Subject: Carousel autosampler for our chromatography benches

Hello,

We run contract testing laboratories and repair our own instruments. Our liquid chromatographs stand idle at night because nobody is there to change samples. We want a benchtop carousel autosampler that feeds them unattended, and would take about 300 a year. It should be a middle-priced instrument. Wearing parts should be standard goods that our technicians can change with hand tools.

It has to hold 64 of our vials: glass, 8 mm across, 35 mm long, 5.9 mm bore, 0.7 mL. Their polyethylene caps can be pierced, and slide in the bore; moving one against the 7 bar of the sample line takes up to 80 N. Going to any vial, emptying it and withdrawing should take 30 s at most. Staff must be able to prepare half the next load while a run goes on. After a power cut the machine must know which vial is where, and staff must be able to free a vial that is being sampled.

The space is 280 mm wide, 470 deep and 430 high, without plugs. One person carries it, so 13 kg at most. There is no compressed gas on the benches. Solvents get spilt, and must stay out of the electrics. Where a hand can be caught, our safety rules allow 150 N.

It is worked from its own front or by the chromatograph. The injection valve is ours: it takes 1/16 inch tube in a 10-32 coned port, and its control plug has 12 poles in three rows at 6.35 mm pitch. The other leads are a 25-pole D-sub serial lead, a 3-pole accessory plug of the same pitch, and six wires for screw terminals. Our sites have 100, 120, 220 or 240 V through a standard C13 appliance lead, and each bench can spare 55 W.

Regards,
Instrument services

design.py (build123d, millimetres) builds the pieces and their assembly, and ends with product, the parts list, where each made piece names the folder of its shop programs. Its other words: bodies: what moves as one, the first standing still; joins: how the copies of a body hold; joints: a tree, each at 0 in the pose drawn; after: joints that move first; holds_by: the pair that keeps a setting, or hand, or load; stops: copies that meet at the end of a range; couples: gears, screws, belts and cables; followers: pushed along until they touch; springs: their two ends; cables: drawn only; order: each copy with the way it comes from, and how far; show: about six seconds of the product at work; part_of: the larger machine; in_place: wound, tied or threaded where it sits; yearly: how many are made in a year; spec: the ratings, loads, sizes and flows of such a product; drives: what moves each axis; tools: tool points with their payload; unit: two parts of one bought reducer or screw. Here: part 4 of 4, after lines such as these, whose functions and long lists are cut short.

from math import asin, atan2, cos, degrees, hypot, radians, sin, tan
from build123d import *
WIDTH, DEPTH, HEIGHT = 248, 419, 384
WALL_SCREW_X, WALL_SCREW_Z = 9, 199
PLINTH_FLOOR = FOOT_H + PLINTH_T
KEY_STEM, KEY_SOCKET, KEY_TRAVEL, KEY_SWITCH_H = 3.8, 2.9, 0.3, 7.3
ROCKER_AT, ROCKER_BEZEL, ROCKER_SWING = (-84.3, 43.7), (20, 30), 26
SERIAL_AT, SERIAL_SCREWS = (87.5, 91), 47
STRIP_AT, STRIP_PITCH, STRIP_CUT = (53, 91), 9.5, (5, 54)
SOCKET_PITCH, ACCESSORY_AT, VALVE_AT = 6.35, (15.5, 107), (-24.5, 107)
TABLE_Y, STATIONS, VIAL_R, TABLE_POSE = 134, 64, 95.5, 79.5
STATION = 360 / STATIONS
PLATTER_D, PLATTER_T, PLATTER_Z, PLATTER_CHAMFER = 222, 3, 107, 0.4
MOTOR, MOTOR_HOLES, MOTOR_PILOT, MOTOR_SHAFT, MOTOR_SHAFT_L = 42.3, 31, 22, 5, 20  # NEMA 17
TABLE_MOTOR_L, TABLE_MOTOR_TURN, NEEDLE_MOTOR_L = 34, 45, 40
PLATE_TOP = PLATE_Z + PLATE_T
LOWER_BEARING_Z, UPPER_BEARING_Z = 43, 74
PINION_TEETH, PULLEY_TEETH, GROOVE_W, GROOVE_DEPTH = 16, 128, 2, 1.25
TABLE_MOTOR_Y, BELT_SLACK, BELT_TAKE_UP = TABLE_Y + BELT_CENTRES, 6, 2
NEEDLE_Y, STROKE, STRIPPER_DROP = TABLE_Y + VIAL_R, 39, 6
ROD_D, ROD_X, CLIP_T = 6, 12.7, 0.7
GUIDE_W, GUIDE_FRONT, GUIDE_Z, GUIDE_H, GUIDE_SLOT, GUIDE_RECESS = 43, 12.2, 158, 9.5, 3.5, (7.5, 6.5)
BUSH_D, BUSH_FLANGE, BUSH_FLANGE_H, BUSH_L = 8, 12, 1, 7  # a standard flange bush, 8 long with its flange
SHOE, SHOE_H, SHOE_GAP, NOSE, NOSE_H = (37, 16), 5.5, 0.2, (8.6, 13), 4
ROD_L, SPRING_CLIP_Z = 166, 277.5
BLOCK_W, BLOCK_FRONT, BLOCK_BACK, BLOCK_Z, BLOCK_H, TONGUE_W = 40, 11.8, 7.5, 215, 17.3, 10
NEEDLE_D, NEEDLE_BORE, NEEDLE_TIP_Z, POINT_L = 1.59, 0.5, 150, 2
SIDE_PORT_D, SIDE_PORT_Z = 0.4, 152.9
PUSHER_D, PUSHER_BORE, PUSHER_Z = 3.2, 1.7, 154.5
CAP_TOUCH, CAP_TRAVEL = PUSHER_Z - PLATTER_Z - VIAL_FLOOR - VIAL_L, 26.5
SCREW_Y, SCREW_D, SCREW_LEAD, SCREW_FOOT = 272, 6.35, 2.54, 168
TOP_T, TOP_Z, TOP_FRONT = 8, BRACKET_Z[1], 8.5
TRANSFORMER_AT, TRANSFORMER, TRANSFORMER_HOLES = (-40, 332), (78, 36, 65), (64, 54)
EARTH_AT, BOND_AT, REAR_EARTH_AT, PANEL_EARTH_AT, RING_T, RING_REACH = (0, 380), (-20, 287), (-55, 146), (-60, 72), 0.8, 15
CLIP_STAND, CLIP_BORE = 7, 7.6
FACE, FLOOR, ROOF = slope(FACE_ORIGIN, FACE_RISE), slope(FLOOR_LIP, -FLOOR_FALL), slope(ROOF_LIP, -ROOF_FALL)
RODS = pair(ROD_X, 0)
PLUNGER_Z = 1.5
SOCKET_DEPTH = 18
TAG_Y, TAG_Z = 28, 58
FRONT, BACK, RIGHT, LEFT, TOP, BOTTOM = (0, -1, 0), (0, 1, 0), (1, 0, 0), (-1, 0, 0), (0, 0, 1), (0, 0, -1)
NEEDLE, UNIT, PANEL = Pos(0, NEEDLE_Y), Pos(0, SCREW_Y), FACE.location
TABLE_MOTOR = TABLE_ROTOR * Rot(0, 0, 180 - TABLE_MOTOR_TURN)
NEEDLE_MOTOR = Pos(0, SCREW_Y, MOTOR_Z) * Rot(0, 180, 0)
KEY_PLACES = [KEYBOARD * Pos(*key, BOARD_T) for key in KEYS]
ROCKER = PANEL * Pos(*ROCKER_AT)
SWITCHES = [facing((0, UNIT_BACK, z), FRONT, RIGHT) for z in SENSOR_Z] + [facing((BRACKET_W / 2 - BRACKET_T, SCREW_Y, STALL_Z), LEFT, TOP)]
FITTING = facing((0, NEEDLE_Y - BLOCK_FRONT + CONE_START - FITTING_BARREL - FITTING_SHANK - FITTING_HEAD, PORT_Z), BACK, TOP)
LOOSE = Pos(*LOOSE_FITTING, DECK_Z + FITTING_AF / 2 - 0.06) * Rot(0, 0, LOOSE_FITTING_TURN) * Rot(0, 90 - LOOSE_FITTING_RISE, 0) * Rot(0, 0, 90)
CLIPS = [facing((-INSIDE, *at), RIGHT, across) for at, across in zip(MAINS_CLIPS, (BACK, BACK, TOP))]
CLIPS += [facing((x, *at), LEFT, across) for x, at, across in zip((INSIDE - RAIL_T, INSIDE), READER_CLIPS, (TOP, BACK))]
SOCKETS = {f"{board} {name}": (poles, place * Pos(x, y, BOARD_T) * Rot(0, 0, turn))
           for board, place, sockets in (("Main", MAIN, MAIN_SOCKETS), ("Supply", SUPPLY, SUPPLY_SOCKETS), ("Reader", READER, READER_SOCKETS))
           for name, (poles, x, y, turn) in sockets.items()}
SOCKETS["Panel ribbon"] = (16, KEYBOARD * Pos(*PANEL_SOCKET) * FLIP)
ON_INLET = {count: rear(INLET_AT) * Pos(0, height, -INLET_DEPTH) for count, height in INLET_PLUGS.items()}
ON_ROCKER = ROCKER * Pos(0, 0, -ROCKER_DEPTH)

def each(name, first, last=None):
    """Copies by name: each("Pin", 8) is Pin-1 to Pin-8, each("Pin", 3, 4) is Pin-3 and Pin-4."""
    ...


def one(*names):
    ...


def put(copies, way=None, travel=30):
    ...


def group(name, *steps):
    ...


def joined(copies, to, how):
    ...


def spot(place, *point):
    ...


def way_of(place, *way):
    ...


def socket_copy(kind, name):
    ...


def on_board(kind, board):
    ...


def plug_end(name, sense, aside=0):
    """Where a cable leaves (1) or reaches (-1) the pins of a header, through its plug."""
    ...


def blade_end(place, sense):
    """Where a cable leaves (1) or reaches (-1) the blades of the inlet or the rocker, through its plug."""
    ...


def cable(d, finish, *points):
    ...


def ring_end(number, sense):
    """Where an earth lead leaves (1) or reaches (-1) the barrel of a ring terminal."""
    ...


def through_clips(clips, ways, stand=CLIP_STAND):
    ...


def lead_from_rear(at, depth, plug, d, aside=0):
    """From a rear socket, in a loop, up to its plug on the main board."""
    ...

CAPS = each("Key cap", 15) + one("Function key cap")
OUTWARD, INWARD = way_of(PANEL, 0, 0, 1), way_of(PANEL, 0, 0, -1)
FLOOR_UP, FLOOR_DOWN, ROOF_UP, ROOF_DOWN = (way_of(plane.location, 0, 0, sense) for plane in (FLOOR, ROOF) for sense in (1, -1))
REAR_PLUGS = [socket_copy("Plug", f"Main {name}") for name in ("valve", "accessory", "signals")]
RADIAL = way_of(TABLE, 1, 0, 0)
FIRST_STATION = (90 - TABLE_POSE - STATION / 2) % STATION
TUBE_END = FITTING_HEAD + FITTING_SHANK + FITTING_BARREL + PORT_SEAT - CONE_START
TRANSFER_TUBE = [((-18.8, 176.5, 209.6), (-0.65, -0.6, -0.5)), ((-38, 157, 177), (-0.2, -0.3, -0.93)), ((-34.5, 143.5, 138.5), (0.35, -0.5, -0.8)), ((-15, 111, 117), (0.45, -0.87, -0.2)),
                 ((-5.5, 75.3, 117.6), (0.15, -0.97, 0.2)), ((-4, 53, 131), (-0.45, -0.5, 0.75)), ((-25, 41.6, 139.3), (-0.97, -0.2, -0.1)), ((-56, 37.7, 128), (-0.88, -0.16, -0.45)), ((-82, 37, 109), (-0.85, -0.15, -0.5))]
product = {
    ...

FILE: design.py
    "bodies": {
        "frame": one("Side plate"),
        "table": one("Spindle", "Hub", "Cross pin", "Hub dowel", "Bearing sleeve", "Lower bearing inner ring", "Upper bearing inner ring", "Table pulley", "Pulley set screw", "End cap", "End screw",
                     "Code disc", "Code dowel", "Platter", "Centre disc", "Disc insert", "Disc stud") + each("Code screw", 3) + each("Platter screw", 3) + each("Rack pin", 8) + each("Rack", 6),
        "table rotor": one("Table rotor", "Pinion", "Pinion set screw"),
        "needle": one("Needle block", "Push rod", "Push rod screw", "Guide nut", "Pusher sleeve", "Needle", "Front ferrule", "Back ferrule", "Tube fitting", "Tube ferrule", "Carriage", "Lead nut", "Flag")
        + each("Block bush", 4) + each("Carriage bush", 4) + each("Lead nut screw", 2) + each("Flag screw", 2),
        "lead screw": one("Lead screw", "Needle rotor", "Coupling", "Thrust collar", "Wheel spacer", "Stall wheel", "Lock nut") + each("Coupling set screw", 2) + each("Thrust bearing inner ring", 2),
        "stripper": one("Stripper foot", "Yoke") + each("Guide rod", 2) + each("Stop ring", 2) + each("Spring clip", 2) + each("Foot set screw", 2) + each("Foot lock screw", 2) + each("Yoke ring", 4),
        "rocker": one("Rocker"),
        **{f"key {k + 1}": [f"Key plunger-{k + 1}", cap] for k, cap in enumerate(CAPS)}},
    "joins": [
        # Set screws, the disc's stud and the screws of all that turns or slides go in with thread-locker.
        # The housing is stitch-welded from inside in a fixture, and painted as one.
        *[[piece, side, "weld"] for piece in one("Tower wall", "Front rail", "Head rail") for side in each("Side plate", 2)],
        ["Side rail-1", "Side plate-1", "weld"], ["Side rail-2", "Side plate-2", "weld"], ["Rear post-2", "Side plate-1", "weld"], ["Rear post-1", "Side plate-2", "weld"],
        ["Housing nut-1", "Side rail-2", "press"], ["Housing nut-2", "Side rail-1", "press"], ["Anvil stud-1", "Tower wall-1", "press"],
        *joined(each("Roof nut", 2), "Head rail-1", "press"), ["Earth stud-3", "Side rail-2", "press"],
        *joined(each("Cable clip", 3), "Side plate-2", "glue"), ["Cable clip-4", "Side rail-1", "glue"], ["Cable clip-5", "Side plate-1", "glue"],
        *joined(each("Plinth nut", 2) + each("Foot nut", 4) + each("Hatch nut", 4) + each("Transformer stud", 4) + each("Earth stud", 2) + each("Supply standoff", 4), "Plinth-1", "press"),
        ["Lead grommet-1", "Drive plate-1", "snap"], ["Deck grommet-1", "Deck-1", "snap"], ["Release plug-1", "Cover-1", "snap"],
        ["Disc insert-1", "Centre disc-1", "press"],  # the knurled insert is melted in
        *joined(each("Plate nut", 10) + each("Reader standoff", 3), "Drive plate-1", "press"),
        *joined(one("Cross pin", "Hub dowel"), "Hub-1", "press"), ["Cross pin-1", "Spindle-1", "press"], ["Circlip-1", "Bearing housing-1", "snap"],
        ["Code dowel-1", "Table pulley-1", "press"], ["Code disc-1", "Table pulley-1", "glue"],
        *joined(each("Guide dowel", 2), "Needle bracket-1", "press"), *joined(each("Cover pin", 2), "Cover-1", "press"),
        *joined(each("Apron nut", 2), "Deck-1", "press"), ["Deck collar-1", "Deck-1", "glue"], *[["Deck seal-1", piece, "glue"] for piece in one("Deck", "Tower wall") + each("Side plate", 2)],
        *[["Cover seal-1", piece, "glue"] for piece in one("Cover", "Overlay", "Tower wall") + each("Side plate", 2)],
        *joined(each("Rack pin", 8), "Platter-1", "press"), *joined(each("Rack", 4) + ["Rack-6"], "Platter-1", "rests"),
        *[["Rack-5", rack, "rests"] for rack in ("Rack-3", "Rack-4")], *[["Rack-6", rack, "rests"] for rack in each("Rack", 3)],
        *joined(each("Rod bush", 2), "Guide block-1", "press"), *joined(each("Rod bush", 3, 4), "Motor plate-1", "press"), *joined(each("Block bush", 4), "Needle block-1", "press"),
        *[[f"{clip}-{k}", f"Guide rod-{k}", "snap"] for clip in ("Stop ring", "Spring clip") for k in (1, 2)], *[[f"Yoke ring-{k + 1}", f"Guide rod-{k % 2 + 1}", "snap"] for k in range(4)],
        *[[f"Stop sleeve-{k}", f"Carriage shaft-{k}", "press"] for k in (1, 2)], *joined(each("Terminal", 6), "Terminal strip-1", "press"),
        *joined(each("Carriage shaft", 2), "Thrust block-1", "press"), *joined(each("Carriage bush", 4), "Carriage-1", "press"),
        # The sleeve is silver-brazed into its nut by torch, and the ferrules bite the needle when that nut is tightened
        ["Pusher sleeve-1", "Guide nut-1", "solder"], *joined(one("Front ferrule", "Back ferrule"), "Needle-1", "crimp"),
        *joined(each("Main standoff", 10) + ["Earth stud-4"], "Rear panel-1", "press"), *joined(one("Blanking strip", "Rating plate"), "Rear panel-1", "glue"),
        *joined(one("Mains inlet", "Valve socket", "Accessory socket"), "Rear panel-1", "snap"),
        *joined(each("Head nut", 2) + each("Panel standoff", 7) + ["Earth stud-5"], "Control panel-1", "press"),
        ["Overlay-1", "Control panel-1", "glue"], ["Display window-1", "Overlay-1", "glue"], ["Rocker cap-1", "Mains switch-1", "press"], ["Key frame-1", "Overlay-1", "glue"], ["Key skin-1", "Key frame-1", "glue"], ["Mains switch-1", "Control panel-1", "snap"],
        *joined(each("Key switch", 16), "Panel board-1", "solder"), *[[cap, f"Key plunger-{k + 1}", "press"] for k, cap in enumerate(CAPS)],
        *[[socket_copy("Header", name), f"{name.split()[0]} board-1", "solder"] for name in SOCKETS],
        *joined(one("Mains plug", "Primary plug", "Earth plug"), "Mains inlet-1", "press"), ["Mains plug-2", "Mains switch-1", "press"],
        *[[socket_copy("Plug", name), socket_copy("Header", name), "press"] for name in SOCKETS]],  # plugs hold by their contacts and friction locks, and pull out by hand
    "joints": [
        {"name": "table", "type": "hinge", "on": "frame", "moves": "table", "at": [0, TABLE_Y, UPPER_BEARING_Z], "axis": TOP},
        {"name": "table rotor", "type": "hinge", "on": "frame", "moves": "table rotor", "at": [0, TABLE_MOTOR_Y, PLATE_TOP], "axis": TOP},
        {"name": "needle", "type": "slide", "on": "frame", "moves": "needle", "at": [0, NEEDLE_Y, BLOCK_Z], "axis": BOTTOM, "range": [0, STROKE], "after": {"table": FIRST_STATION}},
        {"name": "lead screw", "type": "hinge", "on": "frame", "moves": "lead screw", "at": [0, SCREW_Y, WALL_SCREW_Z], "axis": TOP},
        {"name": "stripper", "type": "slide", "on": "frame", "moves": "stripper", "at": [0, NEEDLE_Y, GUIDE_Z], "axis": BOTTOM, "range": [-SHOE_GAP, STRIPPER_DROP]},
        {"name": "rocker", "type": "hinge", "on": "frame", "moves": "rocker", "at": spot(ROCKER, 0, 0, 0), "axis": LEFT, "range": [0, ROCKER_SWING], "holds_by": one("Rocker", "Mains switch")},
        # A key keeps no setting: the dome in its switch returns it
        *[{"name": f"key {k + 1}", "type": "slide", "on": "frame", "moves": f"key {k + 1}", "at": spot(place, 0, 0, PLUNGER_Z), "axis": INWARD, "range": [0, KEY_TRAVEL],
           "holds_by": [f"Key plunger-{k + 1}", f"Key switch-{k + 1}"]} for k, place in enumerate(KEY_PLACES)]],
    "stops": [
        {"joint": "needle", "at": STROKE, "between": one("Needle block", "Guide block")},
        {"joint": "needle", "at": 0, "between": one("Carriage", "Stop sleeve")},
        {"joint": "stripper", "at": -SHOE_GAP, "between": one("Stripper foot", "Guide block")},
        {"joint": "stripper", "at": STRIPPER_DROP, "between": one("Stop ring", "Rod bush")}],
    "couples": [
        {"follows": "table rotor", "drive": "table", "ratio": PULLEY_TEETH / PINION_TEETH, "between": one("Pinion", "Table pulley"), "belt": "Belt-1"},
        {"follows": "lead screw", "drive": "needle", "ratio": 360 / SCREW_LEAD, "between": one("Lead screw", "Lead nut"), "unit": True}],
    "followers": [{"joint": "stripper", "between": one("Yoke ring", "Block bush"), "toward": 1}],
    "springs": [{"copy": f"Stripper spring-{k + 1}", "from": ["stripper", [x, NEEDLE_Y, SPRING_CLIP_Z + CLIP_T]], "to": ["frame", [x, NEEDLE_Y, TOP_Z - BUSH_FLANGE_H]]} for k, (x, _) in enumerate(RODS)],
    # The needle's forces are those at the lead nut: the screw takes 1.03 N mm a newton, and with the friction of the carriage's bushes 80 N at the cap is 115 N at the nut.
    # The motor's torque is the force limit. It gives 0.3 N m an ampere, and a fixed divider on the main board holds its driver to 0.62 A: 0.185 N m when slow and 0.15 at speed,
    # which is 180 and 145 N at the nut. So the needle block stalls at 125 N, or 138 with the driver's scatter, under the 150 N allowed at a pinch; a blocked glass vial then bears 17 MPa.
    # Each machine is stalled on a force gauge when it is set up, and where its screw runs more freely the controller keeps a lower current, for 125 N.
    # At a stall the controller raises the needle at once, and after a stop the raise key does. The screw locks itself; without power it is wound up by the slot in the motor's shaft.
    # The table turns by hand at idle current.
    "drives": [
        {"joint": "table", "by": one("Table motor", "Table rotor"), "rated": 0.4, "peak": 1.2, "speed": 45, "brake": False},
        {"joint": "needle", "by": one("Needle motor", "Needle rotor"), "rated": 130, "peak": 180, "speed": 5, "brake": False}],
    "tools": [{"on": "Platter-1", "at": [0, TABLE_Y, PLATTER_Z], "payload_kg": 0.12}, {"on": "Needle-1", "at": [0, NEEDLE_Y, NEEDLE_TIP_Z], "payload_kg": 0}],
    # Mains, 100 to 240 V, 55 VA: inlet and fuse (0.5 A, or 0.25 A from 220 V), four-core sleeve to the two-pole rocker and back, selector card, transformer. The rocker cuts both drives.
    # Earth: the inlet to a stud of its own on the plinth; a second stud to the housing, and from there to the rear panel and, tied to the mains sleeve, to the control panel.
    # The studs' seats are masked from paint and anodising, and so are the screws' seats that bond cover, deck and hatch.
    # 18 V AC, 2.8 A: transformer to the supply board and its slow 4 A fuse, 5 x 20 in clips. With both motors at full current it carries under 1.8 A, and the mains fuse under 0.38 A at 100 V.
    # 24 V, 1.5 A: the supply board's bridge and reservoir, to the main board, for the two DRV8428 drivers and the converter.
    # 5 V, 0.9 A: the main board's converter, for logic, relays, sensors and display, 0.5 A in all, and for the two limiters.
    # 5 V, 0.1 A each: the accessory and valve sockets, each behind a current-limited switch of its own (U6, U7), which passes 0.2 A into a short and reports it to the controller.
    # Table motor, 0.4 A a phase: driver U2, plug "table motor". Needle motor, 0.62 A a phase at most: driver U3, plug "needle motor". Neither has a brake, and there is no fan.
    # Code reader: seven analogue inputs, plug "reader". The controller learns each track's bright and dark level over one turn, and the stations' offset from a gauge vial.
    # Optical switches: one input each, plugs "home", "bottom" and "stall".
    # Keys, the stop key among them, and display: the ribbon, plug "panel". The stop key has the controller disable both drivers.
    # Rear sockets: plugs "signals" (the serial line's driver, two relays and the inject input), "accessory" and "valve" (Darlington array).
    # A lead's cores are drawn as one round cable that runs through its plug to the header's pins; the sample tube goes on through its fitting and butts on the port's seat
    "cables": [
        {"d": 1.59, "finish": "#dfe8f2 plastic", "through": [["needle", spot(FITTING, 0, 0, 0), list(FRONT)], *[["frame", list(point), list(way)] for point, way in TRANSFER_TUBE],
                                                            ["frame", spot(LOOSE, 0, 0, 0), way_of(LOOSE, 0, 0, 1)], ["frame", spot(LOOSE, 0, 0, TUBE_END), way_of(LOOSE, 0, 0, 1)]]},
        cable(7, "black rubber", *blade_end(ON_INLET[4], 1), *through_clips(CLIPS[:3], (TOP, TOP, FRONT)), *blade_end(ON_ROCKER, -1)),
        cable(4, "brown plastic", *blade_end(ON_INLET[5], 1), ((-66, 352, 89), RIGHT), ((TRANSFORMER_AT[0] - 8, TRANSFORMER_AT[1] + TAG_Y, PLINTH_FLOOR + TAG_Z), BOTTOM)),
        cable(2.5, "green plastic", *blade_end(ON_INLET[1], 1), ((-80, 355, 42), BOTTOM), ((-70, 374, 18), (0.6, 0.5, -0.6)), ((-48, EARTH_AT[1] - 2, 12), RIGHT), ring_end(1, -1)),
        cable(2.5, "green plastic", ring_end(2, 1), ((-56, BOND_AT[1], 27), TOP), ring_end(3, -1)),
        cable(2.5, "green plastic", ring_end(4, 1), ((-72, 312, 75), (0, 0.5, 0.85)), ((-58, 380, 110), BACK), ring_end(6, -1)),
        cable(2.5, "green plastic", ring_end(5, 1), ((-95, 325, 85), (-0.1, 0.2, 1)), *through_clips(CLIPS[:3], (TOP, TOP, FRONT), CLIP_STAND + 6.5), ((-104, 225, 306), (0, -1, 0.4)), ring_end(7, -1)),
        cable(4, "yellow plastic", ((TRANSFORMER_AT[0] + 12, TRANSFORMER_AT[1] - TAG_Y, PLINTH_FLOOR + TAG_Z), TOP), ((4, 299, 92), RIGHT), *plug_end("Supply transformer", -1)),
        cable(4.5, "red plastic", *plug_end("Supply output", 1), ((10, 366, 130), (-0.5, 0, 0.85)), ((-72, 362, 225), (-0.4, 0, 0.9)), *plug_end("Main power", -1)),
        cable(3.5, "black rubber", (spot(TABLE_MOTOR, 0, MOTOR / 2 + 2, 5 - TABLE_MOTOR_L), way_of(TABLE_MOTOR, 0, 1, 0)), ((-45, 300, 115), (-0.1, 0.6, 0.8)), ((-42, 355, 245), (0, 0.2, 1)),
              *plug_end("Main table motor", -1)),
        cable(3.5, "black rubber", (spot(NEEDLE_MOTOR, 0, MOTOR / 2 + 2, 5 - NEEDLE_MOTOR_L), BACK), ((-6, 345, 310), (0, 0.6, -0.8)), *plug_end("Main needle motor", -1)),
        cable(4.5, "grey plastic", *plug_end("Reader reader", 1), ((77, TABLE_Y, 48), TOP), ((88, 165, 72), (0.5, 0.85, 0)), *through_clips(CLIPS[3:4], [BACK]),
              ((92, 296, 88), (-0.1, 0.8, 0.6)), *through_clips(CLIPS[4:], [TOP]), ((94, 358, 228), (-0.2, 0.2, 1)), *plug_end("Main reader", -1)),
        cable(2.8, "grey plastic", (spot(SWITCHES[0], 0, 0, 0), BACK), *plug_end("Main home", -1)),
        cable(2.8, "grey plastic", (spot(SWITCHES[1], 0, 0, 0), BACK), *plug_end("Main bottom", -1)),
        cable(2.8, "grey plastic", (spot(SWITCHES[2], 0, 0, 0), RIGHT), ((62, 305, 215), (0.1, 0.6, 0.8)), *plug_end("Main stall", -1)),
        cable(1, "light grey plastic", *plug_end("Panel ribbon", 1), ((-50, 260, 332), (-0.2, 0.95, -0.25)), *plug_end("Main panel", -1)),
        lead_from_rear(SERIAL_AT, 10, "Main signals", 3, 7.5), lead_from_rear(STRIP_AT, 10, "Main signals", 4, -3.75),
        lead_from_rear(ACCESSORY_AT, SOCKET_DEPTH, "Main accessory", 3), lead_from_rear(VALVE_AT, SOCKET_DEPTH, "Main valve", 4)],
    "order": [
        put("Plinth-1"), put(each("Plinth nut", 2), BOTTOM, 45), put(each("Foot nut", 4), TOP, 45),

        put(each("Hatch nut", 4), TOP), put(each("Transformer stud", 4) + each("Earth stud", 2) + each("Supply standoff", 4), BOTTOM, 20),
        put(each("Rubber foot", 4), BOTTOM), put(each("Foot screw", 4), BOTTOM),
        put("Transformer-1", TOP, 60), put(each("Transformer nut", 4), TOP, 70), put(each("Earth terminal", 2), TOP, 40), put(each("Earth nut", 2), TOP, 40),
        group("supply", put("Supply board-1"), put(on_board("Header", "Supply"), TOP)), put("@supply", TOP, 40), put(each("Supply screw", 4), TOP), put(on_board("Plug", "Supply"), TOP),
        # Nuts and studs are pressed into the rails and the wall before these are welded.
        group("housing", put("Side plate-2"),
              group("left rail", put("Side rail-2"), put("Housing nut-1", BOTTOM, 65), put("Earth stud-3", BOTTOM)), put("@left rail", RIGHT, 60),
              group("wall", put("Tower wall-1"), put("Anvil stud-1", BOTTOM)), put("@wall", RIGHT, 60),
              group("head rail", put("Head rail-1"), put(each("Roof nut", 2), ROOF_DOWN, 20)), put("@head rail", RIGHT, 60), put(one("Front rail", "Rear post"), RIGHT, 60),
              group("right side", put("Side rail-1"), put("Housing nut-2", BOTTOM, 65), put("Side plate-1", RIGHT), put("Rear post-2", LEFT)), put("@right side", RIGHT, 60),
              put(each("Cable clip", 3), RIGHT), put(each("Cable clip", 4, 5), LEFT)),
        put("@housing", TOP, 80), put(each("Rail screw", 2), TOP), *[put(ring, TOP, 20) for ring in each("Earth terminal", 3, 5)], put("Earth nut-3", TOP, 20),
        group("table drive", put("Drive plate-1"), put(each("Plate nut", 4), BOTTOM), put(each("Plate nut", 5, 10) + each("Reader standoff", 3), TOP), put("Lead grommet-1", TOP),
              put("Bearing housing-1", TOP), put(each("Flange screw", 4), TOP, 50), put(one("Upper bearing outer ring", "Upper bearing inner ring"), TOP), put("Circlip-1", TOP),
              group("spindle", put("Spindle-1"), put("Hub-1", TOP), put("Cross pin-1", RADIAL), put("Hub dowel-1", TOP)), put("@spindle", TOP, 70),
              put("Bearing sleeve-1", BOTTOM, 60), put("Wave washer-1", BOTTOM), put(one("Lower bearing outer ring", "Lower bearing inner ring"), BOTTOM),
              group("pulley", put("Table pulley-1"), put("Code dowel-1", BOTTOM), put("Code disc-1", BOTTOM), put(each("Code screw", 3), BOTTOM)), put("@pulley", BOTTOM),
              put("End cap-1", BOTTOM), put("End screw-1", BOTTOM), put("Pulley set screw-1", RADIAL, 60),
              put(one("Table motor", "Table rotor"), TOP), put("Pinion-1", BOTTOM), put("Pinion set screw-1", RIGHT, 10),
              # The endless belt is slipped over the pinion's flange with the motor slid in; the motor is then drawn back with a spring balance, and screwed down
              put("Belt-1") | {"in_place": "wound"}, put(each("Motor washer", 4), BOTTOM), put(each("Table motor screw", 4), BOTTOM),
              group("reader", put("Reader board-1"), put(on_board("Header", "Reader"), TOP), put(on_board("Plug", "Reader"), TOP)), put("@reader", BOTTOM), put(each("Reader screw", 3), BOTTOM)),
        # The plate's screws are tightened last of all, from below, with the needle lowered into a gauge vial.
        put("@table drive") | {"path": [[0, -34.5, 0], [0, 0, 26], [0, -260, 0]]}, put(each("Plate screw", 6), BOTTOM, 55), put("Hatch-1", BOTTOM), put(each("Hatch screw", 4), BOTTOM),
        group("needle unit", put(one("Lead screw", "Lead nut")),
              group("carriage", put("Carriage-1"), put(each("Carriage bush", 2), BOTTOM), put(each("Carriage bush", 3, 4), TOP), put("Flag-1", BACK), put(each("Flag screw", 2), BACK)),
              put("@carriage", TOP, 50), put(each("Lead nut screw", 2), BOTTOM), put("Coupling-1", TOP), put("Coupling set screw-1", BACK), put("Thrust collar-1", BOTTOM, 45),
              group("thrust", put("Thrust block-1"), put(["Thrust bearing outer ring-2", "Thrust bearing inner ring-2"], BOTTOM), put(["Thrust bearing outer ring-1", "Thrust bearing inner ring-1"], BOTTOM),
                    put("Bearing retainer-1", BOTTOM), put(each("Retainer screw", 2), BOTTOM), put(each("Carriage shaft", 2), TOP)),
              put("@thrust", BOTTOM, 150), put(each("Stop sleeve", 2), TOP), put("Wheel spacer-1", BOTTOM), put("Stall wheel-1", BOTTOM), put("Lock nut-1", BOTTOM),
              group("bracket", put("Needle bracket-1"), put(each("Guide dowel", 2), FRONT), put("Optical switch-3", BACK), put(each("Switch screw", 5, 6), LEFT, 12)), put("@bracket", FRONT, 80),
              group("motor", put("Motor plate-1"), put(each("Rod bush", 3, 4), BOTTOM), put(one("Needle motor", "Needle rotor"), TOP), put(each("Needle motor screw", 4), BOTTOM)),
              put("@motor", TOP), put(each("Tab screw", 4), TOP), put("Coupling set screw-2", BACK),
              group("switches", put("Sensor strip-1"), put(each("Optical switch", 2), FRONT), put(each("Switch screw", 4), FRONT)), put("@switches", BACK), put(each("Strip screw", 4), BACK)),
        # The unit comes from behind and hangs on its dowels; the wall screws go in before anything stands in front of them.
        put("@needle unit", BACK, 210), put(each("Wall screw", 2), FRONT, 110),
        group("block", put("Needle block-1"), put(each("Block bush", 2), TOP), put(each("Block bush", 3, 4), BOTTOM), put("Push rod-1", TOP), put("Yoke-1", TOP, 60)), put("@block") | {"path": [[0, 0, -50], [0, -110, 0]]}, put("Push rod screw-1", TOP, 45),
        group("guide", put("Guide block-1"), put(each("Rod bush", 2), TOP)), put("@guide", FRONT, 60), put(each("Guide screw", 2), BACK),
        put(each("Stripper spring", 2), FRONT, 90), put(each("Guide rod", 2), TOP, 175), put(each("Yoke ring", 4) + each("Stop ring", 2) + each("Spring clip", 2), FRONT, 20),
        put("Stripper foot-1", BOTTOM, 20), put(each("Foot set screw", 2), FRONT), put("Foot lock screw-1", LEFT), put("Foot lock screw-2", RIGHT),
        group("rear", put("Rear panel-1"), put(each("Main standoff", 10) + ["Earth stud-4"], BACK), put(one("Serial socket", "Blanking strip", "Accessory socket", "Valve socket", "Rating plate"), BACK),
              put(one("Mains inlet", "Fuse", "Fuse window"), BACK, 45), put("Terminal strip-1", BACK), put(each("Terminal", 6), BACK), put(each("Jack screw", 2) + each("Terminal strip screw", 2), BACK),
              put(each("Jack nut", 2), FRONT), group("controller", put("Main board-1"), put(on_board("Header", "Main"), FRONT)), put("@controller", FRONT), put(each("Main screw", 10), FRONT),
              put(REAR_PLUGS, FRONT), put("Earth terminal-6", FRONT), put("Earth nut-4", FRONT), put(one("Mains plug", "Primary plug", "Earth plug"), FRONT)),
        put("@rear", BACK, 60), put(each("Rear screw", 4), BACK), put([plug for plug in on_board("Plug", "Main") if plug not in REAR_PLUGS], FRONT),
        group("panel", put("Control panel-1"), put(each("Head nut", 2), FLOOR_UP, 10), put(each("Panel standoff", 7) + ["Earth stud-5"], OUTWARD),
              put("Overlay-1", OUTWARD), put("Display window-1", INWARD), put(one("Mains switch", "Rocker"), OUTWARD, 35),
              put("Rocker cap-1", OUTWARD), put("Key frame-1", OUTWARD), put("Key skin-1", OUTWARD),
              group("keyboard", put("Panel board-1"), *[put([f"Key switch-{k}", f"Key plunger-{k}"], OUTWARD) for k in range(1, 17)], put(on_board("Header", "Panel"), INWARD), put(CAPS, OUTWARD)),
              put("@keyboard", INWARD), put(each("Panel screw", 7), INWARD), put("Earth terminal-7", INWARD), put("Earth nut-5", INWARD), put(on_board("Plug", "Panel"), INWARD)),
        put("@panel", way_of(ROOF.location, 0, -1, 0), 50), put(each("Head screw", 2), FLOOR_DOWN), put("Mains plug-2") | {"path": [way_of(PANEL, 0, 0, -30), [0, 0, 130]]},
        group("deck", put("Deck-1"), put(each("Apron nut", 2), TOP, 10), put(one("Deck collar", "Deck grommet"), TOP)), put("@deck") | {"path": [[0, 0, 13], [0, -260, 0]]},
        put(each("Deck screw", 2), TOP), put(each("Apron screw", 2), BOTTOM), put("Deck seal-1") | {"in_place": "poured"},
        put("Anvil-1", TOP, 20), put("Anvil screw-1", TOP, 20),  # both are set through the platter once that is on
        group("platter", put("Platter-1"), put(each("Rack pin", 8), TOP)), put("@platter") | {"path": [[0, 0, 6], [0, -250, 0]]}, put(each("Platter screw", 3), TOP),
        put("Disc stud-1", TOP), group("disc", put("Centre disc-1"), put("Disc insert-1", BOTTOM)), put("@disc", TOP),
        group("needle", put("Needle-1"), group("pusher", put("Guide nut-1"), put("Pusher sleeve-1", BOTTOM)), put("@pusher", TOP, 70),
              put("Back ferrule-1", TOP), put("Front ferrule-1", TOP)),
        put("@needle") | {"path": [[0, 0, -11], [0, -40, 0]]}, put(one("Tube fitting", "Tube ferrule"), FRONT), put(["Valve fitting-1", "Tube ferrule-2"], TOP),
        group("cover", put("Cover-1"), put(each("Cover pin", 2), ROOF_UP)), put("@cover") | {"path": [[0, 0, 4.8], [0, 30, 0], [0, 40, 40]]}, put(each("Cover screw", 4), BACK), put(each("Roof screw", 2), ROOF_UP),
        put("Release plug-1", ROOF_UP), put("Cover seal-1") | {"in_place": "poured"},
        *[put(rack) | {"path": [[0, 0, 10], [0, -230, 0]]} for rack in ("Rack-1", "Rack-4")], put("Rack-2", TOP, 40), put("Rack-3", TOP, 40), put("Rack-5", TOP, 40), put("Rack-6", TOP, 40)],
    "show": [
        {"move": {"rocker": ROCKER_SWING}, "seconds": 0.4},
        {"move": {"key 12": KEY_TRAVEL}, "seconds": 0.1},  # the start key
        {"move": {"key 12": 0}, "seconds": 0.1},
        {"move": {"table": FIRST_STATION + 16 * STATION}, "seconds": 1.5},
        {"move": {"needle": CAP_TOUCH + CAP_TRAVEL}, "seconds": 1.2},
        {"move": {"needle": 0}, "seconds": 0.8},
        {"move": {"table": FIRST_STATION + 17 * STATION}, "seconds": 0.4},
        {"move": {"needle": CAP_TOUCH + CAP_TRAVEL}, "seconds": 1.1},
        {"move": {"needle": 0}, "seconds": 0.7}],
    "spec": {
        "size": [WIDTH, DEPTH, HEIGHT], "grams": 11000, "volts": 120, "watts": 55,
        "work": [{"drive": "needle", "by": "motor", "out": "needle", "travel": STROKE, "newtons": 80, "rated": 130}],
        "loads": [{"on": "Pusher sleeve-1", "newtons": 80, "way": TOP, "at": [0, NEEDLE_Y, PUSHER_Z]}, {"joint": "table", "newton_metres": 0.4}],
        "flows": [{"of": "water", "bar": 7, "in": [0.5, NEEDLE_Y, SIDE_PORT_Z], "out": spot(FITTING, 0, 0, 1), "bore": 0.3}]},
}
